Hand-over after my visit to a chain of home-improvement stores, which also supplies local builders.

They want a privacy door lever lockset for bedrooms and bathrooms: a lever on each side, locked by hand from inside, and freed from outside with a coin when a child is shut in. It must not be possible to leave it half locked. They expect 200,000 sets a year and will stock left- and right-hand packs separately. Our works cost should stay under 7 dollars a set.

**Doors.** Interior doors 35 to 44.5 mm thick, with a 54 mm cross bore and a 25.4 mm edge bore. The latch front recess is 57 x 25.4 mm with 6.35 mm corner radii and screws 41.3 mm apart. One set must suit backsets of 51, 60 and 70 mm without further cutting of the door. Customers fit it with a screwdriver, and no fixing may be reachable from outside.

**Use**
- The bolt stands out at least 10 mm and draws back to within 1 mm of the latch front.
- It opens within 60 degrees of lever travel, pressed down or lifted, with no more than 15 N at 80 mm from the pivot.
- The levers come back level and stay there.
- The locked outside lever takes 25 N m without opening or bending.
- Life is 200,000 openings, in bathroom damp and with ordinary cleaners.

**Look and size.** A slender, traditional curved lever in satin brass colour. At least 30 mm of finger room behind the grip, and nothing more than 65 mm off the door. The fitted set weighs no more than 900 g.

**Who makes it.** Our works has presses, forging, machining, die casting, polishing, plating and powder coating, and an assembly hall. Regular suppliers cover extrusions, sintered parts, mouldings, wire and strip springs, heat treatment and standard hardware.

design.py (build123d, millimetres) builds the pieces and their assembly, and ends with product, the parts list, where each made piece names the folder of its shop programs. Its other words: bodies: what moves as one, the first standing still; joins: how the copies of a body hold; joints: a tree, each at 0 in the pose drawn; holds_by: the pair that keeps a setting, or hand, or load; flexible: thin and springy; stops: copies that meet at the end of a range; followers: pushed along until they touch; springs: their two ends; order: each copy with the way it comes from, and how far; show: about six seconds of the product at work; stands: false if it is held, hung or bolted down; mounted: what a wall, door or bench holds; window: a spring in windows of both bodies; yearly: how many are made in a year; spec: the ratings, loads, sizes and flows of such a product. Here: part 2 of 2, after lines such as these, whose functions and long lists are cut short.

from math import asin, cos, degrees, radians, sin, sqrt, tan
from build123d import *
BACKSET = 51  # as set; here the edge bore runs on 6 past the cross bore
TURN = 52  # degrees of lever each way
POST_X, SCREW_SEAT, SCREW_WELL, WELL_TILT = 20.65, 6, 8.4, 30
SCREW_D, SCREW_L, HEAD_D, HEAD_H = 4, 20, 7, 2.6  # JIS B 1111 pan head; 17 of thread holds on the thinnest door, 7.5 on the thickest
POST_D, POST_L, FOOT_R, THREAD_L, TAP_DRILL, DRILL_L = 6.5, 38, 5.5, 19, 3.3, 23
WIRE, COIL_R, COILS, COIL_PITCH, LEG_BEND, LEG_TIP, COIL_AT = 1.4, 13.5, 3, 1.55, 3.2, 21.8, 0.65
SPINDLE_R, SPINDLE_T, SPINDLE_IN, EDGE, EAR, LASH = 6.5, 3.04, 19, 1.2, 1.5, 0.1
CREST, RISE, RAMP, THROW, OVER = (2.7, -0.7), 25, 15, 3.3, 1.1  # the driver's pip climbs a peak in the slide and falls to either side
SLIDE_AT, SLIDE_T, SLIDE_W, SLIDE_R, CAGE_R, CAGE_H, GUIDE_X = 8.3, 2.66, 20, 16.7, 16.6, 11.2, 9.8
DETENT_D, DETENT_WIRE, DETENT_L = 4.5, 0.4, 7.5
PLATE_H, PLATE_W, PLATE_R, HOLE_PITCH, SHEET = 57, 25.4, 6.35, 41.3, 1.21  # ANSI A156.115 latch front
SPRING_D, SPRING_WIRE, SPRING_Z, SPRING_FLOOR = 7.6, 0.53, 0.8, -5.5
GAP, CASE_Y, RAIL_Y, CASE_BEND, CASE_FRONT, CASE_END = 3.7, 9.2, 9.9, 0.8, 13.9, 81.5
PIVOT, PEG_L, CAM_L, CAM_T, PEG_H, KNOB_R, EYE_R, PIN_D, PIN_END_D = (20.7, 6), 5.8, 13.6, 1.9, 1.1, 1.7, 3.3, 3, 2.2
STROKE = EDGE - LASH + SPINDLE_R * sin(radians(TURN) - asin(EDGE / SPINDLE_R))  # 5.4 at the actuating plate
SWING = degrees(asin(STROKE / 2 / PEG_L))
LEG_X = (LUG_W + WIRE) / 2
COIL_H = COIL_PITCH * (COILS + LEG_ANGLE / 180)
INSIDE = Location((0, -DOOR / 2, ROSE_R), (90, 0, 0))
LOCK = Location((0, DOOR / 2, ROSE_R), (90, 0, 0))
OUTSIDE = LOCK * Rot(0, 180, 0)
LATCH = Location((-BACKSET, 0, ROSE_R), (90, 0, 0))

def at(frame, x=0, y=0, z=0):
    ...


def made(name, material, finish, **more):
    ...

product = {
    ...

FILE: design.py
    "pieces": {
        **made("Inside lever", "zinc", "brass"),
        **made("Outside lever", "zinc", "brass"),
        **made("Lever insert", "zinc", "brass"),  # inserts, liners and cage are ZA-8 (yield 290), the other castings Zamak 3
        **made("Turn button", "zinc", "brass", set=True),
        **made("Release button", "zinc", "brass", set=True),
        **made("Inside rose", "brass C260", "brass", set=True),
        **made("Outside rose", "brass C260", "brass", set=True),
        **made("Inside liner", "zinc", "#8f8f45 zinc"),
        **made("Outside liner", "zinc", "#8f8f45 zinc", threads=[
            {"male": False, "d": SCREW_D, "pitch": 0.7, "from": [x, 0, -POST_L], "to": [x, 0, THREAD_L - POST_L]} for x in (-POST_X, POST_X)]),
        **made("Bearing bush", "acetal (POM)", "black plastic"),
        **made("Lever spring", "spring steel", "blackened steel"),
        **made("Stop plate", "case-hardening steel 16MnCr5", "zinc steel"),  # strip this thin hardens in the core too, to a yield near 850
        **made("Spindle", "steel C45", "zinc steel"),
        **made("Locking rod", "zinc", "zinc"),
        **made("Cage", "zinc", "zinc", set=True),
        **made("Locking slide", "case-hardening steel 16MnCr5", "zinc steel"),
        **made("Detent spring", "spring steel", "steel"),
        **made("Cage cover", "steel DC01", "zinc steel"),
        **made("Faceplate", "steel DC01", "brass", set=True),
        **made("Back plate", "steel DC01", "brass"),
        **made("Barrel", "steel DC01", "yellow trivalent chromate", set=True),
        **made("Bolt", "zinc", "brass"),
        **made("Bolt spring", "spring steel", "steel"),
        **made("Case", "steel DC01", "yellow zinc steel", set=True),
        **made("Case cover", "steel DC01", "yellow zinc steel"),
        **made("Actuating plate", "case-hardening steel 16MnCr5", "zinc steel"),
        **made("Follower", "case-hardening steel 16MnCr5", "zinc steel"),
        **made("Follower spring", "spring steel", "blackened steel", flexible=True),
        **made("Multiplying cam", "case-hardening steel 16MnCr5", "zinc steel"),
        **made("Cam pin", "cold-heading steel C10C", "zinc steel"),
        "Snap ring": {"bought": "spiral retaining ring for an 18 mm shaft, in the groove of DIN 471 18 x 1.2", "material": "spring steel", "finish": "blackened steel", "flexible": True},
        "Through screw": {"bought": "pan head screw JIS B 1111 M4 x 20, cross recess, brass plated, with a thread lock patch", "material": "steel", "finish": "brass",
                          "threads": [{"male": True, "d": SCREW_D, "pitch": 0.7, "from": [0, 0, 0], "to": [0, 0, -SCREW_L]}]},
    },
    "bodies": {
        "frame": ["Outside liner-1"],
        # both levers turn as one, apart from some half a degree of lash at each spline and key
        "levers": ["Outside lever-1", "Lever insert-1", "Snap ring-1", "Cage-1", "Cage cover-1", "Spindle-1",
                   "Inside lever-1", "Lever insert-2", "Snap ring-2", "Stop plate-1"],
        "rod": ["Locking rod-1", "Turn button-1", "Release button-1"],
        "slide": ["Locking slide-1"],
        "plate": ["Actuating plate-1", "Follower-1", "Follower spring-1"],
        "cam": ["Multiplying cam-1"],
        "bolt": ["Bolt-1"],
    },
    "joins": [
        ["Outside rose-1", "Outside liner-1", "stake"], ["Inside rose-1", "Inside liner-1", "stake"],
        ["Outside lever-1", "Lever insert-1", "press"], ["Inside lever-1", "Lever insert-2", "press"],
        ["Snap ring-1", "Lever insert-1", "snap"], ["Snap ring-2", "Lever insert-2", "snap"],
        ["Cage-1", "Cage cover-1", "stake"], ["Case-1", "Case cover-1", "stake"],
        ["Barrel-1", "Case cover-1", "stake"], ["Faceplate-1", "Back plate-1", "stake"],  # a rolled rim and two rolled eyelets
    ],
    # The levers turn only when unlocked, the button only with the levers level.
    # Backset and door thickness are set on fitting and are no joints here
    "joints": [
        {"name": "lever", "type": "hinge", "on": "frame", "moves": "levers", "at": at(INSIDE), "axis": [0, 1, 0], "range": [-TURN, TURN]},
        {"name": "button", "type": "hinge", "on": "levers", "moves": "rod", "at": at(INSIDE), "axis": [0, 1, 0], "range": [0, 90],
         "holds_by": ["Locking slide-1", "Locking rod-1"]},
        {"name": "lock", "type": "slide", "on": "levers", "moves": "slide", "at": at(LOCK, z=SLIDE_AT), "axis": [1, 0, 0], "range": [0, THROW + OVER]},
        {"name": "draw", "type": "slide", "on": "frame", "moves": "plate", "at": at(LATCH, BACKSET), "axis": [1, 0, 0], "range": [0, round(STROKE + 0.2, 2)]},
        {"name": "swing", "type": "hinge", "on": "frame", "moves": "cam", "at": at(LATCH, *PIVOT), "axis": [0, -1, 0], "range": [0, round(2 * SWING + 1.5)]},
        {"name": "bolt", "type": "slide", "on": "frame", "moves": "bolt", "at": at(LATCH), "axis": [1, 0, 0], "range": [0, round(CASE_FRONT - SHEET, 2)]},
    ],
    "stops": [  # the cage's lower tab stops the outside lever on its own liner in the same way
        {"joint": "lever", "at": TURN, "between": ["Stop plate-1", "Inside liner-1"]},
        {"joint": "lever", "at": -TURN, "between": ["Stop plate-1", "Inside liner-1"]},
        {"joint": "button", "at": 0, "between": ["Locking rod-1", "Spindle-1"]},
        {"joint": "button", "at": 90, "between": ["Locking rod-1", "Locking slide-1"]},
        {"joint": "bolt", "at": 0, "between": ["Bolt-1", "Faceplate-1"]},
    ],
    "followers": [
        {"joint": "lock", "between": ["Locking slide-1", "Locking rod-1"], "toward": -1},
        {"joint": "draw", "between": ["Follower-1", "Spindle-1"], "toward": -1},
        {"joint": "swing", "between": ["Multiplying cam-1", "Actuating plate-1"], "toward": -1},
        {"joint": "bolt", "between": ["Bolt-1", "Multiplying cam-1"], "toward": -1},
    ],
    "springs": [
        *[{"copy": f"Lever spring-{n}", "from": ["frame", at(side, LEG_X, LEG_TIP, COIL_AT)], "to": ["levers", at(side, -LEG_X, LEG_TIP, COIL_AT + COIL_H)], "window": True}
          for n, side in ((1, OUTSIDE), (2, INSIDE))],
        {"copy": "Bolt spring-1", "from": ["frame", at(LATCH, CASE_FRONT, 0, SPRING_Z)], "to": ["bolt", at(LATCH, SPRING_FLOOR, 0, SPRING_Z)]},
        {"copy": "Detent spring-1", "from": ["levers", at(LOCK, -SPINDLE_R, 0, SLIDE_AT + SLIDE_T / 2 + 0.1)],
         "to": ["slide", at(LOCK, -SPINDLE_R - DETENT_L, 0, SLIDE_AT + SLIDE_T / 2 + 0.1)]},
    ],
    "order": [
        {"group": "latch", "steps": [
            {"put": ["Case-1"]},
            {"put": ["Cam pin-1"], "from": [0, -1, 0], "travel": 10},
            {"put": ["Multiplying cam-1"], "from": [0, -1, 0], "travel": 10},
            {"put": ["Follower spring-1"], "from": [0, -1, 0], "travel": 10},
            {"put": ["Actuating plate-1"], "from": [0, -1, 0], "travel": 10},
            {"put": ["Follower-1"], "from": [0, -1, 0], "travel": 10},
            {"put": ["Case cover-1"], "from": [0, -1, 0], "travel": 10},
            {"group": "bolt", "steps": [{"put": ["Bolt-1"]}, {"put": ["Bolt spring-1"], "from": [1, 0, 0], "travel": 30}]},
            {"put": ["@bolt"], "from": [0, 0, -1], "travel": 25},
            {"group": "front", "steps": [{"put": ["Back plate-1"]}, {"put": ["Barrel-1"], "from": [-1, 0, 0], "travel": 30}]},
            {"put": ["@front"], "from": [-1, 0, 0], "travel": 45},
            {"put": ["Faceplate-1"], "from": [-1, 0, 0], "travel": 20}]},
        {"group": "outside", "steps": [
            {"put": ["Outside liner-1"]},
            {"put": ["Outside rose-1"], "from": [0, 1, 0], "travel": 25},
            {"put": ["Bearing bush-1"], "from": [0, 1, 0], "travel": 15},
            {"group": "outside lever", "steps": [
                {"put": ["Lever insert-1"]},
                {"put": ["Release button-1"], "from": [0, 1, 0], "travel": 25},
                {"put": ["Outside lever-1"], "from": [0, -1, 0], "travel": 60}]},
            {"put": ["@outside lever"], "from": [0, 1, 0], "travel": 35},
            {"put": ["Lever spring-1"], "from": [0, -1, 0], "travel": 45},
            {"put": ["Cage-1"], "from": [0, -1, 0], "travel": 45},
            {"put": ["Snap ring-1"], "from": [0, -1, 0], "travel": 35},
            {"put": ["Spindle-1"], "from": [0, -1, 0], "travel": 50},
            {"put": ["Locking rod-1"], "from": [0, -1, 0], "travel": 100},
            {"put": ["Locking slide-1"], "from": [0, -1, 0], "travel": 80},
            {"put": ["Detent spring-1"], "from": [0, -1, 0], "travel": 80},
            {"put": ["Cage cover-1"], "from": [0, -1, 0], "travel": 80}]},
        {"group": "inside", "steps": [
            {"put": ["Inside liner-1"]},
            {"put": ["Inside rose-1"], "from": [0, -1, 0], "travel": 25},
            {"put": ["Bearing bush-2"], "from": [0, -1, 0], "travel": 15},
            {"group": "inside lever", "steps": [
                {"put": ["Lever insert-2"]},
                {"put": ["Turn button-1"], "from": [0, -1, 0], "travel": 25},
                {"put": ["Inside lever-1"], "from": [0, 1, 0], "travel": 60}]},
            {"put": ["@inside lever"], "from": [0, -1, 0], "travel": 35},
            {"put": ["Lever spring-2"], "from": [0, 1, 0], "travel": 20},
            {"put": ["Stop plate-1"], "from": [0, 1, 0], "travel": 20},
            {"put": ["Snap ring-2"], "from": [0, 1, 0], "travel": 10}]},
        {"put": ["@latch"]},
        {"put": ["@outside"], "from": [0, 1, 0], "travel": 80},
        {"put": ["@inside"], "from": [0, -1, 0], "travel": 60},
        {"put": ["Through screw-1"], "from": [0, -1, 0], "travel": 35},
        {"put": ["Through screw-2"], "path": [[0, -27, 0], [10, 0, 15]]},  # it is led in behind the lever, which is then held down for the driver
    ],
    "show": [
        {"move": {"lever": TURN}, "seconds": 1.2}, {"move": {"lever": 0}, "seconds": 0.8},
        {"move": {"button": 90}, "seconds": 1}, {"move": {"button": 0}, "seconds": 1},
        {"move": {"lever": -TURN}, "seconds": 1.2}, {"move": {"lever": 0}, "seconds": 0.8},
    ],
    "spec": {
        "size": [164.5, 144.5, 65],
        "grams": 780,
        "work": [{"drive": "lever", "by": "hand", "out": "bolt", "travel": 11}, {"drive": "button", "by": "finger", "out": "lock", "travel": THROW}],
        "loads": [{"joint": "lever", "newton_metres": 25}],  # the rating of the locked outside lever, carried by cage, slide and keep
    },
    "stands": False,
    "mounted": ["Outside liner-1", "Inside liner-1", "Faceplate-1"],  # the screws clamp the door between the liners; door, strike and wood screws are left out
}
